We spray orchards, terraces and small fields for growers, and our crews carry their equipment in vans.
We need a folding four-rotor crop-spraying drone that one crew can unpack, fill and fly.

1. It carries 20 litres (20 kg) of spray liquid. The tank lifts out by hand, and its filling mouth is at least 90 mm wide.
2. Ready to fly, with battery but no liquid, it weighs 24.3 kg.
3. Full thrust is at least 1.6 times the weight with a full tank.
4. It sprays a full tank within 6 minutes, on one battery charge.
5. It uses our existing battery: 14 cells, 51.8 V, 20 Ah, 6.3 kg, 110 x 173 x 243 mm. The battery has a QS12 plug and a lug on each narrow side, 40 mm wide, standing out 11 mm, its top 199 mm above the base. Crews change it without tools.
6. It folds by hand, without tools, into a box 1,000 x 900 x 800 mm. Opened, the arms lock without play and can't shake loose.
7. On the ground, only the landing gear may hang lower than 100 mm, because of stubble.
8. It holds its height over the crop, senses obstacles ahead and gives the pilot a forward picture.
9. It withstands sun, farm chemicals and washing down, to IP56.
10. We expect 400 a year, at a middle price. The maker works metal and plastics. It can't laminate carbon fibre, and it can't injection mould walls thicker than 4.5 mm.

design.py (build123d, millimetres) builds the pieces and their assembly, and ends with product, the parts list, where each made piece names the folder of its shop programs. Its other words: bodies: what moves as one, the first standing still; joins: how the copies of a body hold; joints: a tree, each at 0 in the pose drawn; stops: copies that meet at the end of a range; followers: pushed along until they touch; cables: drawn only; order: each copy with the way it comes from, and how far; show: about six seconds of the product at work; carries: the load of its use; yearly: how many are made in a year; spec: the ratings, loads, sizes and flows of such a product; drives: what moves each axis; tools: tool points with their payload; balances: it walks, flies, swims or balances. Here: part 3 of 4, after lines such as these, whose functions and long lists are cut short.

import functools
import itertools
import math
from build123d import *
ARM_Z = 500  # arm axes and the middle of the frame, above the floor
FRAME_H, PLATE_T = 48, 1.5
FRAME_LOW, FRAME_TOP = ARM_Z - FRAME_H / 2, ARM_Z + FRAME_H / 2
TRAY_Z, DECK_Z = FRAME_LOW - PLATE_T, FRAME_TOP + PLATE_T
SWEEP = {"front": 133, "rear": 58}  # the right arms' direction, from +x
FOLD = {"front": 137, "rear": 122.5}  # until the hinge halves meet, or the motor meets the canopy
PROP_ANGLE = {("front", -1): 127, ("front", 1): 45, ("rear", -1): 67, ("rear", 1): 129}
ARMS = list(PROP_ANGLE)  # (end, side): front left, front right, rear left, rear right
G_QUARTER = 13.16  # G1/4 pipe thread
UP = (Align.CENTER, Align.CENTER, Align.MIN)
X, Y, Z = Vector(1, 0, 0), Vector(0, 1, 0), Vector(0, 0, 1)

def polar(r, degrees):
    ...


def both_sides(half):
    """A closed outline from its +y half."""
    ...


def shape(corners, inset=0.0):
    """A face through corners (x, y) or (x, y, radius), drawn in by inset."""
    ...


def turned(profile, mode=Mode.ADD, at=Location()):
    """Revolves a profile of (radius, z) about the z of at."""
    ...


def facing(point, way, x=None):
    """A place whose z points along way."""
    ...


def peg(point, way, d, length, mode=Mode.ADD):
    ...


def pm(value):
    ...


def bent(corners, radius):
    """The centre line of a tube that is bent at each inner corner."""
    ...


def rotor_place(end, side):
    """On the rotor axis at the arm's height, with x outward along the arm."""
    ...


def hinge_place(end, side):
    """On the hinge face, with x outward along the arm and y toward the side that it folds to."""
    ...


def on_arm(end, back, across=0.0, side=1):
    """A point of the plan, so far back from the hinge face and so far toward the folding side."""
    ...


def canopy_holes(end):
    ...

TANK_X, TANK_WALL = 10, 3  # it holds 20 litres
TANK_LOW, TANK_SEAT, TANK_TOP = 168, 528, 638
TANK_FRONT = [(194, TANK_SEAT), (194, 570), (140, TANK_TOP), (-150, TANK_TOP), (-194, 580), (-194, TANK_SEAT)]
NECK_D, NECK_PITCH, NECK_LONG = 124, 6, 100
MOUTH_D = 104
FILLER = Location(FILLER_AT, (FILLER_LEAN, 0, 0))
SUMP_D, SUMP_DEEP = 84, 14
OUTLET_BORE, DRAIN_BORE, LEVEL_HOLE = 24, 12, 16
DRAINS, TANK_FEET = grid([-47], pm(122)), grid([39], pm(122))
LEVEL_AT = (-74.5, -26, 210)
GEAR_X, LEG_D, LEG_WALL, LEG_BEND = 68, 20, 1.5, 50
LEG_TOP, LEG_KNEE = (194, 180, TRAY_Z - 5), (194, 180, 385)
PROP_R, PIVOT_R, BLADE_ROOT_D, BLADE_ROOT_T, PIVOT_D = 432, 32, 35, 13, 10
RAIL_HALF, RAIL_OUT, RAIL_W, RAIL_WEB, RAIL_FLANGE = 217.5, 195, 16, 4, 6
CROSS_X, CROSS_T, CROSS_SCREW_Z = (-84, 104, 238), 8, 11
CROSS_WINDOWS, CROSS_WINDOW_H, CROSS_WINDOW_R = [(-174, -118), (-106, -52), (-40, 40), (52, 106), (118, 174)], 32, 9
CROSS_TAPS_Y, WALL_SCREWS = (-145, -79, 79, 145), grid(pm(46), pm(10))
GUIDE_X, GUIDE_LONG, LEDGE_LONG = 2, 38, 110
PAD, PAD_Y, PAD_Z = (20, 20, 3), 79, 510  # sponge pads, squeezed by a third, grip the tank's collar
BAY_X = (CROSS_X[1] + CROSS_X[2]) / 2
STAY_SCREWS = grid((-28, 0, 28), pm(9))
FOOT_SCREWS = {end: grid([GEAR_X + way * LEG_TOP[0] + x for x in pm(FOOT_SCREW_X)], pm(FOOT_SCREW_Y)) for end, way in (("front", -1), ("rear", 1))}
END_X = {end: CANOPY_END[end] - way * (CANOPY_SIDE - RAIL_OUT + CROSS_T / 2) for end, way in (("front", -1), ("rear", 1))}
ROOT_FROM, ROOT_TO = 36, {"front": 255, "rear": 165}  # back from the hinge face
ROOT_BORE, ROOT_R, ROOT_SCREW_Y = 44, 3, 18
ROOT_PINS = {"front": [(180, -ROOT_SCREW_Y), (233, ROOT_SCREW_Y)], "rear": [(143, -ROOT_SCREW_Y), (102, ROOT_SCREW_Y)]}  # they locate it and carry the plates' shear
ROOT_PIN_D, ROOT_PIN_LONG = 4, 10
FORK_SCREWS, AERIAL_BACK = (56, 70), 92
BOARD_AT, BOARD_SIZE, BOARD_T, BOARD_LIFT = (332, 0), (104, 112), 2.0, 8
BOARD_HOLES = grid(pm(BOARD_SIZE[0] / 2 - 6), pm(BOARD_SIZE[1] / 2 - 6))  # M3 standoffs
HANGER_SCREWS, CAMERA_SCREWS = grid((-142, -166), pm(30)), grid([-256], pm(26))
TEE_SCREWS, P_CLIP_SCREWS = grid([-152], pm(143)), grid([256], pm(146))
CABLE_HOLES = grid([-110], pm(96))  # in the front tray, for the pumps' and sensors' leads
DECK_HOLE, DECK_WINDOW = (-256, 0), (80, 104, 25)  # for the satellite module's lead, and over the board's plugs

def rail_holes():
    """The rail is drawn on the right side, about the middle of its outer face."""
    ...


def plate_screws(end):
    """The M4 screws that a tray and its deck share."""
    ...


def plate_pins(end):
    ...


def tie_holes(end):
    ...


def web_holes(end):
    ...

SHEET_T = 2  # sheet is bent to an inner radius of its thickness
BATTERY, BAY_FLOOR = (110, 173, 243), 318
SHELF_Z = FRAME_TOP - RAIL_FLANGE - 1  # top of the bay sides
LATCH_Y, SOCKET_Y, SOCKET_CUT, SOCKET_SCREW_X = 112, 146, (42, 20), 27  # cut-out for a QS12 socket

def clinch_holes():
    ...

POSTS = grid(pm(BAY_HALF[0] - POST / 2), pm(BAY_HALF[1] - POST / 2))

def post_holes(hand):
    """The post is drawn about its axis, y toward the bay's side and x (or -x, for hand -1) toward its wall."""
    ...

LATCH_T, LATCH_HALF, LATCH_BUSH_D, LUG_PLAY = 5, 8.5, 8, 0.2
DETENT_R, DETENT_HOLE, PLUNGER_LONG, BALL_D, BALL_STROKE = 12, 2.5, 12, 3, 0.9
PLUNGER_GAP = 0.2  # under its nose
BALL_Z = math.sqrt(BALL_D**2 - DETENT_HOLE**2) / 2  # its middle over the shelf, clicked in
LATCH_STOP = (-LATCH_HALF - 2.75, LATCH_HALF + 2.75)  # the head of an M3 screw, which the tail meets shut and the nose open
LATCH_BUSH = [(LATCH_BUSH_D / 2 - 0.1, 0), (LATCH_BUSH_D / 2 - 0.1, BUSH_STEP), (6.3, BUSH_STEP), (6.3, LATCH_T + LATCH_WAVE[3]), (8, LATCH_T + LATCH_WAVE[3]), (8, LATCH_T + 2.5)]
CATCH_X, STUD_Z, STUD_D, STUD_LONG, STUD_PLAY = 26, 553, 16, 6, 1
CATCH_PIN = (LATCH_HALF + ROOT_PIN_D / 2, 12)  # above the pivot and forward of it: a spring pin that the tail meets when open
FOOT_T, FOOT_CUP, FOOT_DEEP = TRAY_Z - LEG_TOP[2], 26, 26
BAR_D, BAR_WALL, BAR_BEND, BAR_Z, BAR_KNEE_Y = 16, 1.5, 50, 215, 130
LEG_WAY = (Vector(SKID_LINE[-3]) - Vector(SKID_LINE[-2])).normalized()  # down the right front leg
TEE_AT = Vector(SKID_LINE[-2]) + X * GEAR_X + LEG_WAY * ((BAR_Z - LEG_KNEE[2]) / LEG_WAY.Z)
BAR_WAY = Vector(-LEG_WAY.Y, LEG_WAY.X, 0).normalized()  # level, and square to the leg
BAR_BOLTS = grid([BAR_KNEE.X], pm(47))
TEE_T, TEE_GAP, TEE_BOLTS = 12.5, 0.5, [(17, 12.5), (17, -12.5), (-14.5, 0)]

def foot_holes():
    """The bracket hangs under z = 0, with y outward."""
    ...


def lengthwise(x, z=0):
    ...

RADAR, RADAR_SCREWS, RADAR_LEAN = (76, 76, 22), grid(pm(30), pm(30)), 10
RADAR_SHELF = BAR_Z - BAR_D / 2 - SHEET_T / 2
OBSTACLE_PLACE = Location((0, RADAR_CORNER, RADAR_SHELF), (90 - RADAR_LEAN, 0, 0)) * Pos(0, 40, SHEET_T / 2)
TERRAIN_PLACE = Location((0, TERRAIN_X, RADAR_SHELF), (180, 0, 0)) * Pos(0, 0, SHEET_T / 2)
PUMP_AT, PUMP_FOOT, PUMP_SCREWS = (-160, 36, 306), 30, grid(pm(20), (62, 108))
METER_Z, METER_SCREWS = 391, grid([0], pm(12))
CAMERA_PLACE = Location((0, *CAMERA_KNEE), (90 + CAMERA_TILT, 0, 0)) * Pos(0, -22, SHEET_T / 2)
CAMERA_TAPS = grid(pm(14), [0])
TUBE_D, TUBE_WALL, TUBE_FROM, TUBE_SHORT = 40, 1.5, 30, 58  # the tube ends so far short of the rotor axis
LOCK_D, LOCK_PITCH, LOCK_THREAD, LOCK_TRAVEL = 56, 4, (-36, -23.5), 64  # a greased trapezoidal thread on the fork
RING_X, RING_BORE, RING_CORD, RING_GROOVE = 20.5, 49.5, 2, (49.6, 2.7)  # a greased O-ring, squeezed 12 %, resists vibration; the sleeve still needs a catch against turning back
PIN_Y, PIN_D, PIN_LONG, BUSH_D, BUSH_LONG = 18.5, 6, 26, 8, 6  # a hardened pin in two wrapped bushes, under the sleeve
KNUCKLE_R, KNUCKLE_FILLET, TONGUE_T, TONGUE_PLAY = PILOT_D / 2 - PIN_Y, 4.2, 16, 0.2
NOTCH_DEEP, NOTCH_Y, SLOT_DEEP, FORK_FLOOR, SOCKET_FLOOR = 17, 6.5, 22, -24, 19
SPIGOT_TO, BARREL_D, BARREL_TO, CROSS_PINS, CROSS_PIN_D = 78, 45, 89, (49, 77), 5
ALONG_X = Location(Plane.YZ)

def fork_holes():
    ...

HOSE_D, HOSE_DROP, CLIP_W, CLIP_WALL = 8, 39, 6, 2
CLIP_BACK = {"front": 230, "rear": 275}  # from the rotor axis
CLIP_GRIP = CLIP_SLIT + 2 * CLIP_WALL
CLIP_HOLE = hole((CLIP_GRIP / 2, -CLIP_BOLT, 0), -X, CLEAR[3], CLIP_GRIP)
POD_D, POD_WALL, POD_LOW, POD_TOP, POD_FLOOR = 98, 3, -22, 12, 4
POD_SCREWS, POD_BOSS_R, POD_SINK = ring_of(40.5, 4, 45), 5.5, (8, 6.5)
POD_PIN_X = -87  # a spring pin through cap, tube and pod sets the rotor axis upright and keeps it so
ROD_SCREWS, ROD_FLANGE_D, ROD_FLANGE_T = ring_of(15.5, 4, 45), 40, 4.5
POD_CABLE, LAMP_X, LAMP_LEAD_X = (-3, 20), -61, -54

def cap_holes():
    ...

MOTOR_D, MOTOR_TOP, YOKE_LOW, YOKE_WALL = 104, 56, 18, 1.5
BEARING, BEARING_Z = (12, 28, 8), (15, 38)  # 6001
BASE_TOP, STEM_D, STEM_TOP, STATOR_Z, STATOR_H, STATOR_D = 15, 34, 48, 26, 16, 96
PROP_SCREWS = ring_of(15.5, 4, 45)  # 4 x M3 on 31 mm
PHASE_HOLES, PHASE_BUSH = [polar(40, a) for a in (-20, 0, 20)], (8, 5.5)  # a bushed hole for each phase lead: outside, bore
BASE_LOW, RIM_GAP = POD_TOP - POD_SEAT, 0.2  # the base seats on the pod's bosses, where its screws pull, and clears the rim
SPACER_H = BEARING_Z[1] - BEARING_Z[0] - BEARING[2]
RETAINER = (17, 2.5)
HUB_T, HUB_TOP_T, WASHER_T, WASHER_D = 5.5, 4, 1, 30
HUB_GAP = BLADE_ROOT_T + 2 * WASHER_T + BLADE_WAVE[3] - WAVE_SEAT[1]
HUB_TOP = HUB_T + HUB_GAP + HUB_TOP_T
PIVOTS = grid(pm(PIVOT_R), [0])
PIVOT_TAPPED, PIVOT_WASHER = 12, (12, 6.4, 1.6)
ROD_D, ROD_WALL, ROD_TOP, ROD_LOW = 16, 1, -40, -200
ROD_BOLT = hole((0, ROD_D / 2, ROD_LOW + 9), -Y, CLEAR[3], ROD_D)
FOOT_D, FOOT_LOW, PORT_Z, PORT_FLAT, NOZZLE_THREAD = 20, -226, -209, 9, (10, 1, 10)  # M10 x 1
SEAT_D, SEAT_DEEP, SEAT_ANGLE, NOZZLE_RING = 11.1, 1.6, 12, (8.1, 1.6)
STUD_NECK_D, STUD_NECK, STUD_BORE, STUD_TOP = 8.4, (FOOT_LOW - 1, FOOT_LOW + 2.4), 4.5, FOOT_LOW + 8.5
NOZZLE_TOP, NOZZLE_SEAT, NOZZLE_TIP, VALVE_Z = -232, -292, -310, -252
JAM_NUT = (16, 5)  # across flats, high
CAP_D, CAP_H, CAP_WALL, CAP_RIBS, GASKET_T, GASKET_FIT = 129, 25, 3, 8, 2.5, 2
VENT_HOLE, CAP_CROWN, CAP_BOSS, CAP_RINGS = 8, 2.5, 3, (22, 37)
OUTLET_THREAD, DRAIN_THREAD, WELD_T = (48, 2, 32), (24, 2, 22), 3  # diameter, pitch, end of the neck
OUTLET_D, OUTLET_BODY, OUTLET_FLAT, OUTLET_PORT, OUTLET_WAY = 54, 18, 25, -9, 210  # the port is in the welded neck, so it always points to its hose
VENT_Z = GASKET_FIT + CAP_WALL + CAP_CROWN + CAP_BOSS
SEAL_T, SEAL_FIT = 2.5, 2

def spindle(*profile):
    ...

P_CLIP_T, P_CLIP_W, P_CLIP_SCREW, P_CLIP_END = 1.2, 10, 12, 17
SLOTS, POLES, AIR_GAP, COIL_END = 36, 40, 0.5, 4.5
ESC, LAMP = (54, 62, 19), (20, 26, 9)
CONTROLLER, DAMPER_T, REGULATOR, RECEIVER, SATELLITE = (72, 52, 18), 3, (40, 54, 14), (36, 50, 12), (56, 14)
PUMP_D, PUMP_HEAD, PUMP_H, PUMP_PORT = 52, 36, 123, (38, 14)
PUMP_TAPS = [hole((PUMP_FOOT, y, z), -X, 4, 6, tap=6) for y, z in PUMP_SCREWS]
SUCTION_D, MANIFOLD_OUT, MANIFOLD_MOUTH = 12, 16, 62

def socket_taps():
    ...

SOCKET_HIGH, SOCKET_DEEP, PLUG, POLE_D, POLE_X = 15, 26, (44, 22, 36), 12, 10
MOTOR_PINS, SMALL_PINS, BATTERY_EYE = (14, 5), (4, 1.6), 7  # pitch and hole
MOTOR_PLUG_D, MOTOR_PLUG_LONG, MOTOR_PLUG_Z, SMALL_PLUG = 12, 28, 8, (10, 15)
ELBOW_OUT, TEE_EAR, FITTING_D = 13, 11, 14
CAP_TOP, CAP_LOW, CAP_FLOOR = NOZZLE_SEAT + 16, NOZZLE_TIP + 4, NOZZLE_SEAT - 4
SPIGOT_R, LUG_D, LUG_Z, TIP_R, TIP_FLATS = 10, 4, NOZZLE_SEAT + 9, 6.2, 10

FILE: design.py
def make_nozzle_body():
    r, neck, (low, high) = NOZZLE_THREAD[0] / 2, STUD_NECK_D / 2, STUD_NECK
    stud = [(r, STUD_TOP), (r, high), (neck, high), (neck, low), (r, low), (r, NOZZLE_TOP)]
    with BuildPart() as part:
        turned([(0, STUD_TOP), *stud, (8, NOZZLE_TOP), (11, NOZZLE_TOP - 4), (11, NOZZLE_TOP - 8), (9.5, NOZZLE_TOP - 9), (9.5, -268), (17, -270), (17, CAP_TOP + 1), (SPIGOT_R, CAP_TOP + 1), (SPIGOT_R, NOZZLE_SEAT), (0, NOZZLE_SEAT)])
        peg((0, -SPIGOT_R - 2.2, LUG_Z), Y, LUG_D, 2 * (SPIGOT_R + 2.2))
        turned([(0, 0), (11, 0), (11, 16), (16, 17), (16, 34), (13, 37), (0, 37)], at=facing((0, 0, VALVE_Z), X))  # the drip valve
        for a in range(0, 360, 45):
            with Locations(facing((26, 0, VALVE_Z), X) * Rot(0, 0, a + 22.5) * Pos(16, 0, 0)):
                Box(2.6, 3, 15)
        turned([(0, STUD_TOP), (STUD_BORE / 2, STUD_TOP), (STUD_BORE / 2, -266), (5.6, -268), (5.6, NOZZLE_SEAT), (0, NOZZLE_SEAT)], Mode.SUBTRACT)
    return part.part


def tip_section(play):
    with BuildSketch() as section:
        Circle(TIP_R + play)
        Rectangle(TIP_FLATS + 2 * play, 4 * TIP_R, mode=Mode.INTERSECT)
    return section.sketch


def make_nozzle_cap():
    r, slot = SPIGOT_R + 0.1, tip_section(0.1)
    with BuildPart() as part:
        for way in (1, -1):
            loft([Pos(0, 0, z) * shape(both_sides([(way * reach, half, 0.7), (way * (r + 1), half)])) for z, reach, half in ((CAP_TOP, 19, 1.0), (CAP_LOW + 4, 21, 1.3))], ruled=True)
        turned([(r, CAP_TOP), (r + 3.4, CAP_TOP), (r + 3.8, CAP_LOW + 4), (r + 2.1, CAP_LOW), (0, CAP_LOW), (0, CAP_FLOOR), (r, CAP_FLOOR)])
        extrude(Pos(0, 0, CAP_LOW) * slot, amount=CAP_FLOOR - CAP_LOW, mode=Mode.SUBTRACT)
        for turn in (0, 180):  # each lug enters by a groove inside, and ends in a window
            with Locations(Rot(0, 0, turn + 90) * Pos(r, 0, LUG_Z)):
                Box(10, 2.5 * LUG_D, LUG_D, mode=Mode.SUBTRACT)
            with Locations(Rot(0, 0, turn + 55) * Pos(r, 0, LUG_Z - LUG_D / 2)):
                Box(4.6, LUG_D + 0.6, CAP_TOP - LUG_Z + LUG_D, align=UP, mode=Mode.SUBTRACT)
    return part.part


def make_spray_tip():
    flats = tip_section(0)
    with BuildPart() as part:
        extrude(Pos(0, 0, NOZZLE_TIP) * flats, amount=CAP_FLOOR - NOZZLE_TIP)
        turned([(0, CAP_FLOOR), (TIP_R + 1, CAP_FLOOR), (TIP_R + 1, NOZZLE_TIP + 4), (4, NOZZLE_TIP), (0, NOZZLE_TIP)], Mode.INTERSECT)
        peg((0, 0, CAP_FLOOR), Z, 15, 2.5)
        turned([(0, NOZZLE_SEAT), (3, NOZZLE_SEAT), (3, NOZZLE_TIP + 6), (0.6, NOZZLE_TIP + 4), (0.6, NOZZLE_TIP), (0, NOZZLE_TIP)], Mode.SUBTRACT)
        with Locations((0, 0, NOZZLE_TIP)):
            Box(1.4, 14, 2, align=UP, mode=Mode.SUBTRACT)
    return part.part


def make_tip_strainer():
    return spindle((3, NOZZLE_SEAT - 1.5), (7.5, NOZZLE_SEAT - 1.5), (7.5, NOZZLE_SEAT), (4.8, NOZZLE_SEAT), (4.8, NOZZLE_SEAT + 20), (1.5, NOZZLE_SEAT + 20), (1.5, NOZZLE_SEAT + 19), (3, NOZZLE_SEAT + 19))


def make_filler_screen():
    r = MOUTH_D / 2
    with BuildPart() as part:
        turned([(0, -62), (r - 12, -62), (r - 0.4, -6), (r - 0.4, 0), (r + 2.6, 0), (r + 2.6, 1.6), (r - 1.6, 1.6), (r - 1.6, -6), (r - 13, -60.8), (0, -60.8)])
        with BuildSketch(Plane.XY.offset(-62)):
            with PolarLocations(24, 12):
                Rectangle(26, 4)
        extrude(amount=2, mode=Mode.SUBTRACT)
    return part.part


def make_vent():
    stem = VENT_HOLE / 2 + 0.4  # the hole squeezes it
    with BuildPart() as part:
        turned([(0, -7), (5.4, -7), (5.4, -CAP_WALL), (stem, -CAP_WALL), (stem, 0), (7, 0), (7, 4), (4, 5), (4, 14), (0, 14)])
        turned([(0, 0), (3, 0), (3, 16), (3.8, 16), (2.8, 22), (0, 22)], at=facing((0, 0, 10), Y))  # its spout points uphill
        peg((0, 0, -7), Z, 2, 18, Mode.SUBTRACT)
        peg((0, 0, 10), Y, 2, 22, Mode.SUBTRACT)
    return part.part


FILTER_D, FILTER_LONG, FILTER_STEM = 22, 44, 16


def make_outlet_filter():
    """An in-line strainer: its stem points to -z, into the suction tee, and the hose comes in at the top."""
    r = SUCTION_D / 2
    outside = [(r, -FILTER_STEM), (r, 0), (FILTER_D / 2, 3), (FILTER_D / 2, FILTER_LONG - 14), (9.5, FILTER_LONG - 12), (9.5, FILTER_LONG)]
    return spindle((4.25, -FILTER_STEM), *outside, (r, FILTER_LONG), (r, FILTER_LONG - 14), (9, FILTER_LONG - 16), (9, 5), (4.25, 2))


VALVE_LONG, VALVE_BALL_Z, VALVE_BORE, VALVE_PLUG_D = 44, 14, 8, 13


def make_outlet_fitting():
    """The tap's body. Its thread points to -z from the face that seats, and its handle stands on +x."""
    with BuildPart() as part:
        turned([(0, -9), (G_QUARTER / 2, -9), (G_QUARTER / 2, 0), (8.5, 0), (8.5, VALVE_LONG - 3), (7.5, VALVE_LONG - 3), (7.5, VALVE_LONG - 1.2), (8.5, VALVE_LONG - 1.2), (8.5, VALVE_LONG), (0, VALVE_LONG)])
        peg((-9, 0, VALVE_BALL_Z), X, 16.6, 20)
        peg((0, 0, -9), Z, VALVE_BORE, VALVE_LONG, Mode.SUBTRACT)
        peg((0, 0, VALVE_LONG), -Z, SUCTION_D, 18, Mode.SUBTRACT)
        peg((-7, 0, VALVE_BALL_Z), X, VALVE_PLUG_D + 0.06, 20, Mode.SUBTRACT)
    return part.part


def make_outlet_tap():
    """The part that turns, drawn open: its handle lies along the bore."""
    with BuildPart() as part:
        peg((-6.95, 0, VALVE_BALL_Z), X, VALVE_PLUG_D, 20)
        with BuildSketch(Plane.YZ.offset(12)):
            with Locations((0, VALVE_BALL_Z)):
                SlotOverall(17, 5, rotation=90)
        extrude(amount=10)
        peg((0, 0, 0), Z, VALVE_BORE, 2 * VALVE_BALL_Z, Mode.SUBTRACT)
    return part.part


SWITCH_STEM = 10


def make_level_switch():
    r = SWITCH_STEM / 2
    return spindle((0, -34), (7.5, -34), (7.5, -9), (r, -9), (r, 4), (8, 4), (8, 7), (0, 7))


def make_switch_seal():
    r, waist = SWITCH_STEM / 2, LEVEL_HOLE / 2 + 0.5  # the hole squeezes it 14 %
    return spindle((r, -9), (waist - 1, -9), (waist + 0.5, -4.2), (waist, -4.2), (waist, 0), (11, 0), (11, 4), (r, 4))


COUPLING_AT, COUPLING_LONG, COUPLING_D = (-130, -203, 402), 104, 16


def make_coupling():
    """Along x, with an elbow at each end: the front one rises, the rear one drops."""
    half = COUPLING_LONG / 2
    with BuildPart() as part:
        outline = [(9, -half), (9, -half + 22), (6.5, -half + 22), (6.5, -18), (COUPLING_D / 2, -18), (COUPLING_D / 2, 18), (6.5, 18), (6.5, half - 26), (10, half - 26), (10, half)]
        turned([(0, -half), *outline, (0, half)], at=ALONG_X)
        for way in (1, -1):
            peg((way * (half - 9), 0, 0), -way * Z, 16, 22)
        for way in (1, -1):
            peg((way * (half - 9), 0, 0), -way * Z, SUCTION_D, 22, Mode.SUBTRACT)
        peg((9 - half, 0, 0), X, 9, COUPLING_LONG - 18, Mode.SUBTRACT)
    return part.part


def make_leg_clip():
    """About the leg's axis; it holds the coupling outside the leg."""
    out = COUPLING_AT[1] + LEG_TOP[1]
    with BuildPart() as part:
        Cylinder(LEG_D / 2 + 2.5, 10)
        with Locations((0, out / 2 - 1, 0)):
            Box(10, 8, 8)
        peg((-5, out, 0), X, COUPLING_D + 5, 10)
        Cylinder(LEG_D / 2, 30, mode=Mode.SUBTRACT)
        peg((-6, out, 0), X, COUPLING_D, 12, Mode.SUBTRACT)
    return part.part


# ---------------------------------------------------------------- where each copy goes, in the order of assembly
PLACES, BODIES, ORDER, JOINS, JOINTS, STOPS, FOLLOWERS, DRIVES, SCREWS = {}, {"frame": []}, [], [], [], [], [], [], {}
HERE = Location()
FLIP = Rot(180, 0, 0)


def fit(piece, places, way=None, travel=40, body="frame", steps=ORDER):
    """Puts copies in, each coming from way (or along its own z), and gives their names."""
    names, moves = [], {}
    for place in places if isinstance(places, list) else [places]:
        PLACES.setdefault(piece, []).append(place)
        names.append(f"{piece}-{len(PLACES[piece])}")
        BODIES.setdefault(body, []).append(names[-1])
        moves.setdefault(tuple(round(v, 5) + 0.0 for v in (Plane(place).z_dir if way is None else way)), []).append(names[-1])
    steps.extend({"put": copies, "from": list(to), "travel": travel} for to, copies in moves.items())
    return names if isinstance(places, list) else names[0]


def with_last(piece, place, body="frame", steps=ORDER):
    """A further part of the bought unit that was just put in."""
    name = fit(piece, place, body=body, steps=[])
    steps[-1]["put"].append(name)
    return name


def bring(group, steps, way, travel, into=ORDER, **more):
    into.extend([{"group": group, "steps": steps}, {"put": ["@" + group], "from": [round(v, 5) for v in way], "travel": travel, **more}])


def screws(kind, d, long, places, **more):
    SCREWS[f"{kind} screw M{d}x{long}"] = (kind, d, long)
    return fit(f"{kind} screw M{d}x{long}", places, travel=long + 2, **more)


def seats(place, holes, lift=0.0):
    """Where the heads of the screws for these holes bear, lift above their mouths."""
    return [place * facing(h["at"] - h["along"] * lift, -h["along"]) for h in holes]


def over(points, z, way=Z, place=HERE):
    return [place * facing((x, y, z), way) for x, y in points]


def bolts(kind, d, long, heads, grip, **more):
    names = screws(kind, d, long, heads, **more)
    fit(f"Locknut M{d}", [head * Pos(0, 0, -grip) * FLIP for head in heads], travel=long - grip + 2, **more)
    return names


def join(how, *pairs):
    JOINS.extend([a, b, how] for a, b in pairs)


def spot(place, *xyz):
    return (place * Pos(*xyz)).position


def right_or_left(side, x, y=0, z=0):
    """A piece that is drawn for the right side, turned half round for the left."""
    return Location((x, side * y, z), (0, 0, 0 if side > 0 else 180))


def upright(x, z):
    """For a plate that is drawn flat: its z points aft."""
    return Location(Plane((x, 0, z), x_dir=Y, z_dir=X))


def member_place(x, way):
    """A cross or end member, with its pockets open aft (1) or forward (-1)."""
    return upright(x, ARM_Z) * Rot(0, 0 if way > 0 else 180, 0) * Pos(0, 0, CROSS_T / 2)


def drive_root_pins(end, z, way):
    """From the outer face of a plate that looks along way."""
    pins = fit("Root pin", [place * Pos(0, 0, -ROOT_PIN_LONG) for place in over(plate_pins(end), z, way)], travel=ROOT_PIN_LONG + 2)
    join("press", *((pin, f"{end.title()} root-{1 + k // len(ROOT_PINS[end])}") for k, pin in enumerate(pins)))


def fit_frame():
    members = [member_place(x, way) for x, way in zip(CROSS_X, (-1, 1, 1))]
    rear_half = []
    behind_tank = fit("Cross member", members[1], Z)
    guards = lambda x: [upright(x, ARM_Z) * Pos(y, 0, 0) for y in pm(sum(CROSS_WINDOWS[-1]) / 2)]
    fit("Edge guard", guards(CROSS_X[1]), travel=12)
    fit("Bay wall", upright(CROSS_X[1] + CROSS_T / 2, 0), X)
    screws("Button", 4, 8, over(WALL_SCREWS, SHEET_T, place=members[1]))
    posts = [(right_or_left(math.copysign(1, y), BAY_X + x, abs(y)), math.copysign(1, x * y)) for x, y in POSTS]
    post_name = {1: "Bay post", -1: "Mirrored bay post"}
    post_taps = lambda some, first: [s for place, hand in some for s in seats(place, post_holes(hand)[first : first + 2], SHEET_T)]
    for place, hand in posts[2:]:
        fit(post_name[hand], place, X)
    fit("Tapping screw", post_taps(posts[2:], 1), travel=15)
    fit("Bay floor", Pos(BAY_X, 0, BAY_FLOOR), -Z)
    for place, hand in posts[:2]:
        fit(post_name[hand], place, Z)
    fit("Tapping screw", over(POSTS, BAY_FLOOR - SHEET_T, -Z, Pos(BAY_X, 0, 0)), travel=15)
    fit("Cross member", members[2], Z, steps=rear_half)
    fit("Bay wall", upright(CROSS_X[2] - CROSS_T / 2 - SHEET_T, 0), -X, steps=rear_half)
    screws("Button", 4, 8, over(WALL_SCREWS, -CROSS_T - SHEET_T, -Z, members[2]), steps=rear_half)
    bring("rear wall", rear_half, X, 40)
    fit("Tapping screw", post_taps(posts[:2], 1), travel=15)
    for side in (1, -1):
        place, steps = right_or_left(side, BAY_X), []
        sheet = fit("Bay side", place, steps=steps)
        nuts = fit("Clinch nut", seats(place, clinch_holes()[: None if side > 0 else len(STAY_SCREWS)]), travel=4, steps=steps)
        join("press", *((nut, sheet) for nut in nuts))
        bring(sheet, steps, side * Y, 120)
    fit("Tapping screw", post_taps(posts, 3), travel=15)
    rails = {side: Location((GEAR_X, side * RAIL_OUT, ARM_Z), (0 if side > 0 else 180, 0, 0)) for side in (1, -1)}
    for side, rail in rails.items():
        holes = rail_holes()
        fit("Side rail", rail, side * Y)
        if side > 0:
            before_tank = fit("Cross member", members[0], -Y)
        screws("Button", 4, 12, seats(rail, holes[:6]))
        fit("Tank guide", facing((GUIDE_X, 0, ARM_Z), side * Y, -side * X), -side * Y)
        fit("Tapping screw", seats(rail, holes[6:8]), travel=15)
        screws("Button", 3, 8, seats(rail, holes[8:14]))
    fit("Edge guard", guards(CROSS_X[0]) + guards(CROSS_X[2]), travel=12)
    for name, x, way in ((before_tank, CROSS_X[0] + CROSS_T / 2, X), (behind_tank, CROSS_X[1] - CROSS_T / 2, -X)):
        join("glue", *((pad, name) for pad in fit("Tank pad", [facing((x, y, PAD_Z), way, Y) for y in pm(PAD_Y)], travel=10)))
    for end, way, web_name in (("front", 1, "Nose web"), ("rear", -1, "Tail web")):
        fit(f"{end.title()} tray", Pos(0, 0, TRAY_Z), -way * X, 60)
        for side in (1, -1):
            fit(f"{end.title()} root", hinge_place(end, side), Z, 60)
        fit("End member", member_place(END_X[end], way), Z, 60)
        drive_root_pins(end, TRAY_Z, -Z)
        screws("Button", 4, 8, over(plate_screws(end), TRAY_Z, -Z))
        for side in (1, -1):
            place, holes = facing((0, 0, ARM_Z), side * Y, side * Z), tie_holes(end)
            fit(f"{end.title()} tie", place, Z, 60)
            screws("Button", 4, 6, seats(place, holes[:2]))
            fit(web_name, place, Z, 60)
            screws("Button", 4, 8, seats(place, holes[2:] + web_holes(end)))


def fit_gear():
    legs = [right_or_left(side, GEAR_X + x, LEG_TOP[1], TRAY_Z) for side in (1, -1) for x in pm(LEG_TOP[0])]
    fit("Leg bracket", legs, -Z)
    screws("Cap", 5, 12, [s for leg in legs for s in seats(leg, foot_holes()[:2])])
    right = fit("Skid", right_or_left(1, GEAR_X), -Z)
    left_gear = []
    left = fit("Skid", right_or_left(-1, GEAR_X), -Z, steps=left_gear)
    clip = fit("Leg clip", Pos(GEAR_X - LEG_TOP[0], -LEG_TOP[1], COUPLING_AT[2]), Z, 80, steps=left_gear)
    coupling = with_last("Quick coupling", Pos(*COUPLING_AT), steps=left_gear)
    bring("left skid", left_gear, -Z, 40)
    join("clamp", (clip, left), (clip, coupling))
    bolts("Button", 4, 35, [s for leg in legs for s in seats(leg, foot_holes()[2:])], FOOT_CUP)
    tees = []
    for side in (1, -1):
        mirrored = lambda v: Vector(v.X, side * v.Y, v.Z)
        tees.append(Location(Plane(mirrored(TEE_AT), x_dir=mirrored(BAR_WAY), z_dir=mirrored(BAR_WAY.cross(LEG_WAY)))))
    way = lambda tee: -Plane(tee).z_dir
    tees = [tee if way(tee).X > 0 else tee * FLIP for tee in tees]
    bar = fit("Crossbar", HERE, -X, 30)
    for tee, skid in zip(tees, (right, left)):
        first, second = fit("Tee clamp", tee, way(tee), 20), fit("Tee cap", tee * FLIP, -way(tee), 20)
        screws("Cap", 3, 20, over(TEE_BOLTS, TEE_T, place=tee))
        join("clamp", (first, skid), (second, skid), (first, bar), (second, bar))
    radars, bracket = [], lengthwise(0)
    fit("Radar bracket", bracket, Z, steps=radars)
    for place in (OBSTACLE_PLACE, TERRAIN_PLACE):
        fit("Radar", bracket * place, steps=radars)
        screws("Button", 3, 6, over(RADAR_SCREWS, -SHEET_T, -Z, bracket * place), steps=radars)
    bring("radars", radars, -Z, 100)
    bolts("Button", 4, 25, over(BAR_BOLTS, RADAR_SHELF - SHEET_T / 2, -Z), BAR_D + SHEET_T)


PUMPS = {side: Pos(PUMP_AT[0], side * PUMP_AT[1], PUMP_AT[2]) for side in (1, -1)}
METER_PLACE = Location(Plane((PUMP_AT[0] + PUMP_FOOT + SHEET_T, 0, METER_Z), x_dir=Y, z_dir=X))
MANIFOLD = Vector(PUMP_AT[0] - PUMP_PORT[0] - MANIFOLD_OUT, 0, PUMP_AT[2] + PUMP_PORT[1])
TEES = {side: right_or_left(-side, TEE_SCREWS[0][0], TEE_EAR - TEE_SCREWS[0][1], TRAY_Z - FITTING_D / 2) for side in (1, -1)}
P_CLIPS = {side: facing((P_CLIP_SCREWS[0][0], side * (P_CLIP_SCREWS[0][1] + P_CLIP_SCREW), TRAY_Z), -Z, -side * Y) for side in (1, -1)}
CONNECTOR = Location((-135, 0, -48), (0, 12, 0))  # from the rotor axis
BOARD_TOP = FRAME_LOW + BOARD_LIFT + BOARD_T
MOTOR_SOCKETS = {("front", 1): (0, 14), ("front", -1): (0, -14), ("rear", 1): (0, 42), ("rear", -1): (0, -42)}  # on the board
SMALL_SOCKETS = {"right pump": (26, 40), "left pump": (26, -40), "regulator": (26, 27)}
BATTERY_PADS = {"plus": (24, -11), "minus": (24, 11)}
STRAINER = facing(MANIFOLD - Y * MANIFOLD_MOUTH, -Y)
CONTROLLER_AT, REGULATOR_AT, RECEIVER_AT, SATELLITE_AT = (-214, 0), (-298, 56), (-298, -56), (-308, 0)

def fit_electrics():
    pumps = []
    fit("Pump hanger", lengthwise(0), Z, steps=pumps)
    for side, place in PUMPS.items():
        name = f"{'right' if side > 0 else 'left'} pump"
        parts = [fit("Pump", place, -X, steps=pumps), with_last("Pump rotor", place, name, pumps)]
        screws("Button", 4, 6, seats(place, PUMP_TAPS, SHEET_T), steps=pumps)
        JOINTS.append({"name": name, "type": "hinge", "on": "frame", "moves": name, "at": spot(place, 0, 0, 78), "axis": [0, 0, 1]})
        DRIVES.append({"joint": name, "by": parts, "rated": 0.16, "peak": 0.3, "speed": 21000})
    fit("Flow meter", METER_PLACE, steps=pumps)
    screws("Button", 3, 6, over(METER_SCREWS, -SHEET_T, -Z, METER_PLACE), steps=pumps)
    tee = fit("Suction tee", Pos(MANIFOLD), -X, 12, steps=pumps)
    join("press", (tee, "Pump-1"), (tee, "Pump-2"))  # the pumps' push-in collets grip its stems
    join("press", (fit("Outlet filter", STRAINER, travel=FILTER_STEM + 4, steps=pumps), tee))
    bring("pumps", pumps, -Z, 60)
    bolts("Button", 4, 10, over(HANGER_SCREWS, FRAME_LOW), PLATE_T + SHEET_T)
    camera = []
    fit("Camera bracket", lengthwise(0), Z, steps=camera)
    fit("Camera", lengthwise(0) * CAMERA_PLACE, steps=camera)
    screws("Button", 3, 6, over(CAMERA_TAPS, -SHEET_T, -Z, lengthwise(0) * CAMERA_PLACE), steps=camera)
    bring("camera", camera, -Z, 40)
    bolts("Button", 4, 10, over(CAMERA_SCREWS, FRAME_LOW), PLATE_T + SHEET_T)
    fit("Hose tee", list(TEES.values()), -Z, 20)
    bolts("Button", 4, 25, over(TEE_SCREWS, FRAME_LOW), PLATE_T + FITTING_D)
    fit("P-clip", list(P_CLIPS.values()), travel=15)
    bolts("Button", 4, 10, over(P_CLIP_SCREWS, FRAME_LOW), PLATE_T + 2 * P_CLIP_T)
    fit("Grommet", over(CABLE_HOLES, FRAME_LOW, -Z), travel=10)
    damper = fit("Controller damper", Pos(*CONTROLLER_AT, FRAME_LOW))
    join("glue", (damper, "Front tray-1"), (fit("Flight controller", Pos(*CONTROLLER_AT, FRAME_LOW + DAMPER_T)), damper))
    join("glue", (fit("Regulator", Pos(*REGULATOR_AT, FRAME_LOW)), "Front tray-1"), (fit("Receiver", Pos(*RECEIVER_AT, FRAME_LOW)), "Front tray-1"))
    on_board = Pos(*BOARD_AT, 0)
    fit("Standoff", [on_board * Pos(x, y, FRAME_LOW) for x, y in BOARD_HOLES])
    screws("Button", 3, 5, over(BOARD_HOLES, TRAY_Z, -Z, on_board))
    board = fit("Distribution board", on_board * Pos(0, 0, BOARD_TOP - BOARD_T))
    screws("Button", 3, 5, over(BOARD_HOLES, BOARD_TOP, Z, on_board))
    for piece, points in (("Motor connector", MOTOR_SOCKETS), ("Small connector", SMALL_SOCKETS)):
        join("solder", *((name, board) for name in fit(piece, [on_board * Pos(x, y, BOARD_TOP) for x, y in points.values()])))
    for end in ("front", "rear"):
        fit(f"{end.title()} deck", Pos(0, 0, FRAME_TOP))
        drive_root_pins(end, DECK_Z, Z)
        screws("Button", 4, 8, over(plate_screws(end), DECK_Z))
        screws("Button", 5, 8, over(FOOT_SCREWS[end], DECK_Z))
    fit("Grommet", over([DECK_HOLE], FRAME_TOP), travel=10)
    join("glue", (fit("Satellite module", Pos(*SATELLITE_AT, DECK_Z)), "Front deck-1"))
    socket = Pos(BAY_X, SOCKET_Y, SHELF_Z)
    fit("Battery socket", socket)
    screws("Button", 3, 8, seats(socket, socket_taps()))


def fit_latches():
    for k, (side, word) in enumerate(((1, "right"), (-1, "left")), 1):
        name, detent, shelf = f"{word} latch", f"{word} detent", f"Bay side-{k}"
        pivot = Location((BAY_X, side * LATCH_Y, SHELF_Z), (0, 0, -90 * side))
        stop, = bolts("Cap", 3, 8, over([LATCH_STOP], 0, place=pivot), SHEET_T)
        latch = fit("Battery latch", pivot, body=name)
        fit("Plunger", pivot * Pos(-DETENT_R, 0, PLUNGER_GAP), body=name)
        ball = with_last("Plunger ball", pivot * Pos(-DETENT_R, 0, BALL_Z), detent)
        spring = fit("Latch spring", pivot * Pos(0, 0, LATCH_T))
        fit("Latch bush", pivot)
        bolts("Button", 4, 16, [pivot * Pos(0, 0, LATCH_BUSH[-1][1])], LATCH_BUSH[-1][1] + SHEET_T)
        JOINTS.append({"name": name, "type": "hinge", "on": "frame", "moves": name, "at": pivot.position, "axis": [0, 0, 1], "range": [0, 90], "holds_by": [spring, latch]})
        JOINTS.append({"name": detent, "type": "slide", "on": name, "moves": detent, "at": spot(pivot, -DETENT_R, 0, BALL_Z), "axis": [0, 0, 1], "range": [0, BALL_STROKE]})
        FOLLOWERS.append({"joint": detent, "between": [ball, shelf], "toward": -1})
        STOPS.extend({"joint": name, "at": at, "between": [latch, stop]} for at in (0, 90))


def fit_catches():
    for k, (side, word) in enumerate(((1, "right"), (-1, "left")), 1):
        name, detent, rail = f"{word} catch", f"{word} catch detent", f"Side rail-{k}"
        pivot = facing((CATCH_X, side * RAIL_OUT, ARM_Z), side * Y, Z)
        pin = fit("Root pin", pivot * Pos(CATCH_PIN[0], -side * CATCH_PIN[1], -RAIL_WEB), travel=ROOT_PIN_LONG + 2)
        join("press", (pin, rail))
        catch = fit("Tank catch", pivot if side > 0 else pivot * Pos(0, 0, LATCH_T) * FLIP, side * Y, body=name)
        fit("Plunger", pivot * Pos(-DETENT_R, 0, PLUNGER_GAP), body=name)
        ball = with_last("Plunger ball", pivot * Pos(-DETENT_R, 0, BALL_Z), detent)
        spring = fit("Latch spring", pivot * Pos(0, 0, LATCH_T))
        fit("Latch bush", pivot)
        screws("Button", 4, 12, [pivot * Pos(0, 0, LATCH_BUSH[-1][1])])
        JOINTS.append({"name": name, "type": "hinge", "on": "frame", "moves": name, "at": pivot.position, "axis": [0, 1, 0], "range": [0, 90], "holds_by": [spring, catch]})
        JOINTS.append({"name": detent, "type": "slide", "on": name, "moves": detent, "at": spot(pivot, -DETENT_R, 0, BALL_Z), "axis": [0, side, 0], "range": [0, BALL_STROKE]})
        FOLLOWERS.append({"joint": detent, "between": [ball, rail], "toward": -1})
        STOPS.extend({"joint": name, "at": at, "between": [catch, other]} for at, other in ((0, f"Tank stud-{k}"), (90, pin)))


def arm_name(end, side):
    return f"{end} {'right' if side > 0 else 'left'}"


def hand_of(end, side):
    """1 for a rotor that turns anticlockwise from above."""
    return side if end == "front" else -side


def bell_place(end, side):
    return Location(rotor_place(end, side).position, (0, 0, PROP_ANGLE[end, side]))


BLADE_SWING = 102.5  # each way, until the blade meets the hub
BLADE_TUCK = 5  # packed, the outer blade is turned so far over the inner one


def stowed(end, side):
    """Joint values that free the hinge and lay both blades back along the arm."""
    name = arm_name(end, side)
    turn = (side * SWEEP[end] + 90 - PROP_ANGLE[end, side]) * hand_of(end, side) % 360
    first, second = (90 + BLADE_TUCK, -90) if hand_of(end, side) > 0 else (90, -90 - BLADE_TUCK)
    return {f"{name} rotor": turn, f"{name} blade 1": first, f"{name} blade 2": second, f"{name} lock": LOCK_TRAVEL / LOCK_PITCH * 360}


def fit_arm(end, side):
    name, hinge, axis = arm_name(end, side), hinge_place(end, side), rotor_place(end, side)
    out, arm, lock = Plane(hinge).x_dir, dict(body=f"{name} arm"), f"{name} lock"
    fork = fit("Hinge fork", hinge, out, 50)
    screws("Button", 4, 6, [s for h in fork_holes()[:4] for s in seats(hinge, [h], (FRAME_H - ROOT_BORE) / 2)])
    if end == "front":
        x, y = on_arm(end, AERIAL_BACK, -ROOT_SCREW_Y, side)
        fit("Aerial", Pos(x, y, FRAME_LOW), -Z, 10)
        screws("Button", 4, 6, over([(x, y)], FRAME_TOP))
    tongue = []
    socket = fit("Hinge socket", hinge, out, steps=tongue, **arm)
    ring = fit("Lock ring", hinge * Pos(RING_X, 0, 0) * ALONG_X, travel=BARREL_TO, steps=tongue, **arm)
    bushes = fit("Hinge bush", [hinge * facing((0, PIN_Y, way * (TONGUE_T / 2 - BUSH_LONG)), way * Z) for way in (1, -1)], travel=25, steps=tongue, **arm)
    bring(f"{name} tongue", tongue, out, 30)
    pin = fit("Hinge pin", hinge * Pos(0, PIN_Y, -PIN_LONG / 2), travel=36)
    collar = fit("Lock sleeve", hinge, out, 2 * LOCK_TRAVEL, body=lock)
    ORDER[-1].update(lead=LOCK_PITCH, at=hinge.position)
    tube = fit(f"{end.title()} arm tube", hinge, out, 65, **arm)
    cross = fit("Cross pin", [hinge * facing((x, -BARREL_D / 2, 0), Y) for x in CROSS_PINS], travel=50, **arm)
    station = axis * Pos(-CLIP_BACK[end], 0, 0) * ALONG_X
    clip = fit("Hose clip", station, out, CLIP_BACK[end] - TUBE_SHORT + 10, **arm)
    bolts("Button", 3, 12, seats(station, [CLIP_HOLE]), CLIP_GRIP, **arm)
    join("clamp", (clip, tube))
    join("press", *((name, socket) for name in bushes + cross))
    join("glue", (tube, socket), (pin, fork), (fork, f"{end.title()} root-{1 + (side < 0)}"))  # epoxy, and retaining compound
    pod = fit("Motor pod", axis, -Z, 30, **arm)
    cap = fit("Clamp cap", axis, Z, 30, **arm)
    screws("Cap", 4, 12, seats(axis, cap_holes()[:4]), **arm)
    join("clamp", (pod, tube), (cap, tube))
    join("press", (fit("Cross pin", axis * Pos(POD_PIN_X, 0, POD_LOW), travel=50, **arm), pod))
    join("glue", (fit("Motor controller", axis * Pos(0, 0, POD_LOW + POD_FLOOR), **arm), pod))  # on a thermal pad: the pod is its heat sink
    join("glue", (fit("Lamp", axis * Pos(LAMP_X, 0, POD_LOW) * FLIP, **arm), pod))
    bring(f"{name} motor", fit_motor(name, axis, bell_place(end, side)), Z, 20)
    screws("Cap", 4, 30, over(POD_SCREWS, POD_LOW + POD_SINK[1], -Z, axis), **arm)
    fit_nozzle(name, end, axis)
    fit("Hose connector", axis * CONNECTOR, -Z, **arm)
    # Open, the sleeve locks the arm; folded, the bushes' friction, the carrying strap and the case hold it.
    JOINTS.append({"name": f"{name} fold", "type": "hinge", "on": "frame", "moves": f"{name} arm", "at": spot(hinge, 0, PIN_Y, 0), "axis": Plane(hinge).z_dir, "range": [0, FOLD[end]], "after": stowed(end, side)})
    JOINTS.append({"name": lock, "type": "screw", "on": f"{name} arm", "moves": lock, "at": hinge.position, "axis": out, "pitch": LOCK_PITCH, "range": [0, stowed(end, side)[lock]], "comes_out": True, "holds_by": [ring, collar]})
    JOINTS.append({"name": f"{name} rotor", "type": "hinge", "on": f"{name} arm", "moves": f"{name} rotor", "at": spot(axis, 0, 0, 30), "axis": [0, 0, hand_of(end, side)]})
    STOPS.extend([{"joint": f"{name} fold", "at": 0, "between": [socket, fork]}, {"joint": lock, "at": 0, "between": [collar, socket]}])


def fit_motor(name, axis, parked):
    steps, bell_steps = [], []
    fixed, turning = dict(body=f"{name} arm", steps=steps), dict(body=f"{name} rotor", steps=steps)
    base = fit("Motor base", axis, **fixed)
    join("press", *((bush, base) for bush in fit("Phase bush", over(PHASE_HOLES, BASE_TOP, place=axis), travel=10, **fixed)))
    rings = []
    for z in reversed(BEARING_Z):
        rings.append((fit("Bearing outer ring", axis * Pos(0, 0, z), -Z, **fixed), with_last("Bearing inner ring", axis * Pos(0, 0, z), **turning)))
        if z == BEARING_Z[1]:
            fit("Outer spacer", axis * Pos(0, 0, z - SPACER_H), -Z, **fixed)
            fit("Inner spacer", axis * Pos(0, 0, z - SPACER_H), -Z, **turning)
    join("snap", (fit("Circlip", axis * Pos(0, 0, BEARING_Z[0]), -Z, 8, **fixed), base))
    stator = fit("Stator", axis, **fixed)
    with_last("Winding", axis, **fixed)
    aside = dict(body=f"{name} rotor", steps=bell_steps)
    bell = fit("Motor bell", parked, **aside)
    shaft = fit("Motor shaft", axis, Z, 45, **aside)
    yoke = fit("Rotor yoke", axis, -Z, 10, **aside)
    magnets = fit("Magnet ring", axis, -Z, 30, **aside)
    bring(f"{name} bell", bell_steps, Z, 45, steps)
    fit("Shaft retainer", axis * Pos(0, 0, BEARING_Z[0] - RETAINER[1]), -Z, 10, **turning)
    screws("Cap", 5, 12, over([(0, 0)], BEARING_Z[0] - RETAINER[1], -Z, axis), **turning)
    join("glue", (stator, base), (magnets, yoke))
    join("press", (shaft, bell), (yoke, bell), *((outer, base) for outer, inner in rings), *((inner, shaft) for outer, inner in rings))
    DRIVES.append({"joint": f"{name} rotor", "by": [stator, magnets], "rated": 4.5, "peak": 9, "speed": 27000})
    return steps


def fit_nozzle(name, end, axis):
    arm, steps = dict(body=f"{name} arm"), []
    holder = fit("Rod socket", axis, -Z, 10, **arm)
    screws("Cap", 3, 8, over(ROD_SCREWS, POD_LOW - ROD_FLANGE_T, -Z, axis), **arm)
    join("glue", (fit("Drop rod", axis, -Z, 60, **arm), holder))
    fit("Rod foot", axis, -Z, 22, **arm)
    bolts("Button", 3, 25, seats(axis, [ROD_BOLT]), ROD_D, **arm)
    fit("Hose elbow", axis * facing((-PORT_FLAT, 0, PORT_Z), -X, Z), travel=8, **arm)
    square = Location(axis.position, (0, 0, 0 if end == "rear" else 180))  # the jam nut locks it with the fan across the line of flight
    fit("Nozzle body", square, steps=steps, **arm)
    for piece in ("Tip strainer", "Spray tip", "Nozzle cap"):
        with_last(piece, square, steps=steps, **arm)
    fit("Jam nut", square * Pos(0, 0, FOOT_LOW - JAM_NUT[1]), travel=15, steps=steps, **arm)
    fit("Nozzle ring", square * Pos(0, 0, FOOT_LOW + NOZZLE_RING[1] / 2), travel=12, steps=steps, **arm)
    bring(f"{name} nozzle", steps, -Z, 15)


def fit_propeller(end, side):
    name = arm_name(end, side)
    rotor, hand, steps = dict(body=f"{name} rotor"), hand_of(end, side), []
    place = bell_place(end, side) * Pos(0, 0, MOTOR_TOP)
    hub = fit("Prop hub", place, steps=steps, **rotor)
    join("press", *((bush, hub) for bush in fit("Pivot bush", over(PIVOTS, 0, place=place), -Z, HUB_TOP + 2, steps=steps, **rotor)))
    bring(f"{name} hub", steps, Z, 10)
    pivots = [place * Rot(0, 0, turn) * Pos(PIVOT_R, 0, HUB_T) for turn in (0, 180)]
    washers = fit("Blade washer", pivots, **rotor)
    for k, (pivot, washer) in enumerate(zip(pivots, washers), 1):
        joint = f"{name} blade {k}"
        moulding, turning = [], "CCW" if hand > 0 else "CW"
        insert, spar, piece = (fit(kind, pivot * Pos(0, 0, WASHER_T), body=joint, steps=moulding) for kind in ("Blade insert", f"Blade spar {turning}", f"Blade {turning}"))
        join("overmould", (spar, insert), (piece, spar), (piece, insert))
        bring(joint, moulding, Z, HUB_TOP)
        JOINTS.append({"name": joint, "type": "hinge", "on": f"{name} rotor", "moves": joint, "at": spot(pivot, 0, 0, HUB_GAP / 2), "axis": [0, 0, 1], "range": [-BLADE_SWING, BLADE_SWING], "holds_by": [washer, piece]})
        STOPS.extend({"joint": joint, "at": at, "between": [piece, hub]} for at in pm(BLADE_SWING))
    fit("Blade washer", [pivot * Pos(0, 0, WASHER_T + BLADE_ROOT_T) for pivot in pivots], **rotor)
    fit("Wave washer", [pivot * Pos(0, 0, 2 * WASHER_T + BLADE_ROOT_T) for pivot in pivots], **rotor)
    fit("Prop cover", place * Pos(0, 0, HUB_TOP) * FLIP, Z, **rotor)
    screws("Cap", 3, 30, over(PROP_SCREWS, HUB_TOP, Z, place), **rotor)
    fit("Washer M6", over(PIVOTS, HUB_TOP, Z, place), **rotor)
    screws("Cap", 6, 12, over(PIVOTS, HUB_TOP + PIVOT_WASHER[2], Z, place), **rotor)


def fit_canopies():
    for end in ("front", "rear"):
        holes = canopy_holes(end)
        depth = lambda h: (abs(h["at"].Y) - RAIL_OUT) if h["along"].Y else abs(h["at"].X - END_X[end]) - CROSS_T / 2
        buffers = fit("Canopy buffer", [facing(h["at"] + h["along"] * depth(h), -h["along"]) for h in holes], travel=10)
        join("glue", *zip(buffers, ["Side rail-1", "Side rail-2", *[f"End member-{1 + (end == 'rear')}"] * 3]))
        fit(f"{end.title()} canopy", HERE, Z, 170)
        screws("Button", 4, 16, seats(HERE, holes))


TANK_PLACE = Pos(TANK_X, 0, 0)
SUMP = TANK_PLACE * Pos(0, 0, TANK_LOW - SUMP_DEEP)
OUTLET = SUMP * Rot(0, 0, OUTLET_WAY)
TAP = OUTLET * facing((OUTLET_FLAT, 0, OUTLET_PORT), X, Y)
MOUTH = TANK_PLACE * FILLER
BATTERY_PLACE = Pos(BAY_X, 0, BAY_FLOOR)


def fit_tank_and_battery():
    steps, cap_steps = [], []
    on_tank, on_cap = dict(body="tank", steps=steps), dict(body="filler cap", steps=cap_steps)
    tank = fit("Tank", TANK_PLACE, **on_tank)
    drains = [TANK_PLACE * Pos(x, y, TANK_LOW) for x, y in DRAINS]
    neck = fit("Filler neck", MOUTH, travel=10, **on_tank)
    welded = [neck, fit("Outlet neck", OUTLET, -Z, 10, **on_tank), *fit("Drain neck", drains, -Z, 10, **on_tank)]
    welded += fit("Tank foot", [TANK_PLACE * Pos(x, y, TANK_LOW) for x, y in TANK_FEET], -Z, 10, **on_tank)
    welded += fit("Tank stud", [facing((CATCH_X, side * TANK_FRONT[0][0], STUD_Z), side * Y) for side in (1, -1)], travel=10, **on_tank)
    join("weld", *((name, tank) for name in welded))
    fit("Bowl seal", SUMP * Pos(0, 0, -OUTLET_THREAD[2] - (SEAL_T + SEAL_FIT) / 2), -Z, 10, **on_tank)
    fit("Outlet bowl", SUMP, -Z, 25, **on_tank)
    tap = [fit("Outlet fitting", TAP, travel=12, **on_tank), with_last("Outlet tap", TAP, "tap", steps)]
    fit("Drain seal", [d * Pos(0, 0, -DRAIN_THREAD[2] - (SEAL_T + SEAL_FIT) / 2) for d in drains], -Z, 10, **on_tank)
    fit("Drain cap", drains, -Z, 25, **on_tank)
    level = TANK_PLACE * facing(LEVEL_AT, -X)
    join("snap", (fit("Switch seal", level, **on_tank), tank))
    with_last("Level switch", level, **on_tank)
    join("rests", (fit("Filler screen", MOUTH, travel=70, **on_tank), neck))
    bring("tank", steps, Z, 430)
    cap = fit("Tank cap", MOUTH, **on_cap)
    join("press", (fit("Cap gasket", MOUTH * Pos(0, 0, (GASKET_FIT - GASKET_T) / 2), -Plane(MOUTH).z_dir, 30, **on_cap), cap))
    join("snap", (fit("Vent", MOUTH * Pos(0, 0, VENT_Z), travel=10, **on_cap), cap))
    bring("filler cap", cap_steps, Plane(MOUTH).z_dir, 4 * NECK_PITCH, lead=NECK_PITCH, at=MOUTH.position)
    battery = fit("Battery", BATTERY_PLACE, Z, 220, body="battery")
    join("press", (with_last("Battery handle", BATTERY_PLACE, "battery"), battery))  # it comes screwed to the pack
    with_last("Battery plug", Pos(BAY_X, SOCKET_Y, SHELF_Z + SOCKET_HIGH), "battery")
    JOINTS.append({"name": "tank lift", "type": "slide", "on": "frame", "moves": "tank", "at": [TANK_X, 0, ARM_Z], "axis": [0, 0, 1], "range": [0, 430], "comes_out": True, "holds_by": "hand", "after": {"right catch": 90, "left catch": 90}})
    JOINTS.append({"name": "tap", "type": "hinge", "on": "tank", "moves": "tap", "at": spot(TAP, 0, 0, VALVE_BALL_Z), "axis": Plane(TAP).x_dir, "range": [0, 90], "holds_by": tap})
    JOINTS.append({"name": "filler cap", "type": "screw", "on": "tank", "moves": "filler cap", "at": MOUTH.position, "axis": Plane(MOUTH).z_dir, "pitch": NECK_PITCH, "range": [0, 3 * 360], "comes_out": True})
    JOINTS.append({"name": "battery lift", "type": "slide", "on": "frame", "moves": "battery", "at": [BAY_X, 0, ARM_Z], "axis": [0, 0, 1], "range": [0, 220], "comes_out": True, "holds_by": "hand", "after": {"right latch": 90, "left latch": 90}})
    STOPS.extend([{"joint": "tank lift", "at": 0, "between": [tank, "Tank guide-1"]}, {"joint": "battery lift", "at": 0, "between": [battery, "Bay floor-1"]}])


def lay_out():
    fit_frame()
    fit_electrics()
    fit_gear()
    for end, side in ARMS:
        fit_arm(end, side)
    fit_canopies()
    fit_tank_and_battery()
    fit_latches()
    fit_catches()
    for end, side in ARMS:
        fit_propeller(end, side)


# ---------------------------------------------------------------- cables and hoses
#          The battery's own board cuts it on a short circuit. The board is varnished, its sockets are sealed, and no signal crosses it.
#          5 V 3 A and 12 V 3 A, from the regulator, which the board feeds through a 5 A fuse.
#          Both go to the flight controller, which passes them on to its sensors; the receiver has a 12 V pair of its own, and feeds the camera.
#          Three 12 AWG phase leads rise from it to the stator, and its 5 V lead lights the lamp. There are no brakes or encoders.
# Pumps:   60 W each, with their own controllers, on a 5 A fuse and a sleeved pair.
# Signals: a pulse lead runs from the flight controller to each motor controller and pump. Receiver, satellite module, flow meter,
#          level switch and both radars each have a lead to it; the camera and both aerials have theirs to the receiver.
# Stop:    there is no button; the handset disarms the motors, and pulling the battery's plug isolates them.
CABLES = []


def cable(d, finish, *route, body="frame"):
    """route: points, or (point, heading) where the heading is set; a body's name hands the rest over to that body."""
    stations = []
    for item in route:
        if isinstance(item, str):
            body = item
        else:
            point, heading = item if isinstance(item, tuple) and len(item) == 2 else (item, None)
            stations.append([body, Vector(point), heading])
    for k, station in enumerate(stations):
        before, here, after = (stations[min(max(k + step, 0), len(stations) - 1)][1] for step in (-1, 0, 1))
        legs = [leg.normalized() for leg in (here - before, after - here) if leg.length]
        station[2] = Vector(station[2] if station[2] is not None else sum(legs, Vector())).normalized()
    CABLES.append({"d": d, "finish": finish, "through": [[name, [round(v, 2) for v in point], [round(v, 4) for v in heading]] for name, point, heading in stations]})


LEAD, PLUS, WIRE, HOSE = "black rubber", "red rubber", "dark grey rubber", "#e8e8e0 plastic"
HOSE_BEND = 3  # the least radius, in diameters
BATTERY_CORE, MOTOR_CORE, PHASE_CORE, PULSE_LEAD = 9.5, 5.5, 4.5, 2.5  # silicone wire: 4, 10 and 12 AWG, and a screened pair
# Each lead's lane: (x, z) between the rear root and its cross member, and (y, z) beside the rail.
LANES = {"plus": ((261, 490), (168, 502)), "minus": ((261, 484), (168, 496)), "pump": ((254, 490), (162.5, 502)), "regulator": ((254, 485), (162.5, 497)), "pulse": ((249, 487), (163, 492.5))}
CONTROLLER_Z = FRAME_LOW + DAMPER_T + CONTROLLER[2] / 2


def bent_hose(d, *corners):
    """A hose that is bent to its least radius at each inner corner."""
    path = bent(corners, HOSE_BEND * d)
    steps = round(path.length / d)
    cable(d, HOSE, *((path @ (k / steps), path % (k / steps)) for k in range(steps + 1)))


def along_rail(side, lane):
    """Forward from the rear bay, through the cross members' windows and under the tank guide."""
    (x, low), (y, z) = LANES[lane]
    turn = x - CROSS_X[2]
    return [((x, side * 100, low), side * Y), ((x, side * (y - turn), z - 2), side * Y), *(((at, side * y, z), -X) for at in (CROSS_X[2], GUIDE_X, CROSS_X[0]))]


def backward(route):
    return [(point, -heading) for point, heading in reversed(route)]


def from_small_socket(name, side, lane):
    x, y = BOARD_AT[0] + SMALL_SOCKETS[name][0], SMALL_SOCKETS[name][1]
    top = BOARD_TOP + SMALL_PLUG[1]
    return [((x, y, top), Z), ((x - 16, y, top + 16), -X), ((290, y + side * 4, top + 12), -X), (262, y + side * 28, top), *along_rail(side, lane)]


def from_controller(side, dx):
    """Out of the flight controller's side."""
    return (CONTROLLER_AT[0] + dx, side * CONTROLLER[1] / 2, CONTROLLER_Z), side * Y


def wire_arm(end, side):
    arm, hinge, axis = f"{arm_name(end, side)} arm", hinge_place(end, side), rotor_place(end, side)
    out, at = Plane(hinge).x_dir, lambda *xyz: spot(axis, *xyz)

    def through_arm(phase, in_hinge, past_pins, in_pod):
        """Folding draws 40 mm through the hinge: from the turns that lie in the front root, or from the rear lead's loop before the board."""
        slack = [spot(hinge, 22 * k - 236, *polar(13 - 4 * (k in (0, 6)), 90 * k + phase)) for k in range(7)] * (end == "front")
        fixed = [(spot(hinge, -ROOT_TO[end] - 6, *polar(6, phase)), out), *slack, *((spot(hinge, x, *in_hinge), out) for x in (8 - SPIGOT_TO, FORK_FLOOR))]
        folding = [(spot(hinge, SOCKET_FLOOR, *in_hinge), out), *((spot(hinge, x, *past_pins), out) for x in CROSS_PINS)]
        return [*fixed, arm, *folding, *((at(x, *in_pod), out) for x in (POD_PIN_X, -ESC[0] / 2))]

    for way, lane, finish in ((1, "plus", PLUS), (-1, "minus", LEAD)):
        plug = Vector(BOARD_AT[0] - MOTOR_PLUG_LONG, MOTOR_SOCKETS[end, side][1] + way * MOTOR_PINS[0] / 2, BOARD_TOP + MOTOR_PLUG_Z)
        if end == "front":
            inboard = [(plug, -X), (plug - X * 10, -X), *along_rail(side, lane), (-122, side * 148, ARM_Z + 3 * way)]
        else:
            inboard = [(plug, -X), (276, plug.Y - side * 10, 500 + 3 * way), (256, plug.Y + side * 10, 505 + 3 * way)]
        cable(MOTOR_CORE, finish, *inboard, *through_arm(90 * way, (-2, 3 * way), (0, 6 * way), (6 * way, POD_CABLE[0] - 1)))
    inboard = [from_controller(side, 20), (-160, side * 110, 494)] if end == "front" else [from_controller(side, 28), (-140, side * 130, 490), *backward(along_rail(side, "pulse")), (262, side * 72, 492)]
    cable(PULSE_LEAD, WIRE, *inboard, *through_arm(180, (-8, 0), (-7, 6), (5, POD_CABLE[0] + 4)))
    for x, y in PHASE_HOLES:
        cable(PHASE_CORE, LEAD, (at(ESC[0] / 2, 0.8 * y, -13), out + Z * 0.6), (at(x, y, BASE_LOW - 2), Z), (at(x, y, STATOR_Z - COIL_END), Z), body=arm)
    cable(1.6, WIRE, (at(LAMP_LEAD_X, 0, POD_LOW), Z), (at(LAMP_LEAD_X, 0, -16), Z), (at(-47, 0, -10.5), out), (at(-ESC[0] / 2, 0, -13), out), body=arm)
    tee, clipped, below = TEES[side].position, spot(P_CLIPS[side], 0, 0, HOSE_D / 2 + P_CLIP_T), ARM_Z - HOSE_DROP
    under = lambda back: ((*on_arm(end, back, 0, side), below), out)
    if end == "front":
        feed = [(tee - X * 14, -X), under(165), under(70)]
    else:
        feed = [(tee + X * 14, X), (-92, side * 152, 462), ((-40, side * 170, below), X), ((170, side * 164, below), X), *((clipped + X * dx, X) for dx in pm(-P_CLIP_W / 2)), (305, side * 164, below), under(50)]
    connector, slope = axis * CONNECTOR, Plane(axis * CONNECTOR).x_dir
    cable(HOSE_D, HOSE, *feed, arm, (spot(hinge, 110, 0, 0) - Z * (HOSE_DROP + 6), out), (at(-CLIP_BACK[end], 0, -HOSE_DROP), out), (spot(connector, -26, 0, 0), slope), (spot(connector, -12, 0, 0), slope))
    elbow = -PORT_FLAT - ELBOW_OUT
    cable(HOSE_D, HOSE, (spot(connector, 12, 0, 0), slope), (spot(connector, 26, 0, 0), slope), at(-48, 0, -104), (at(elbow, 0, PORT_Z + 22), -Z), (at(elbow, 0, PORT_Z + 10), -Z), body=arm)
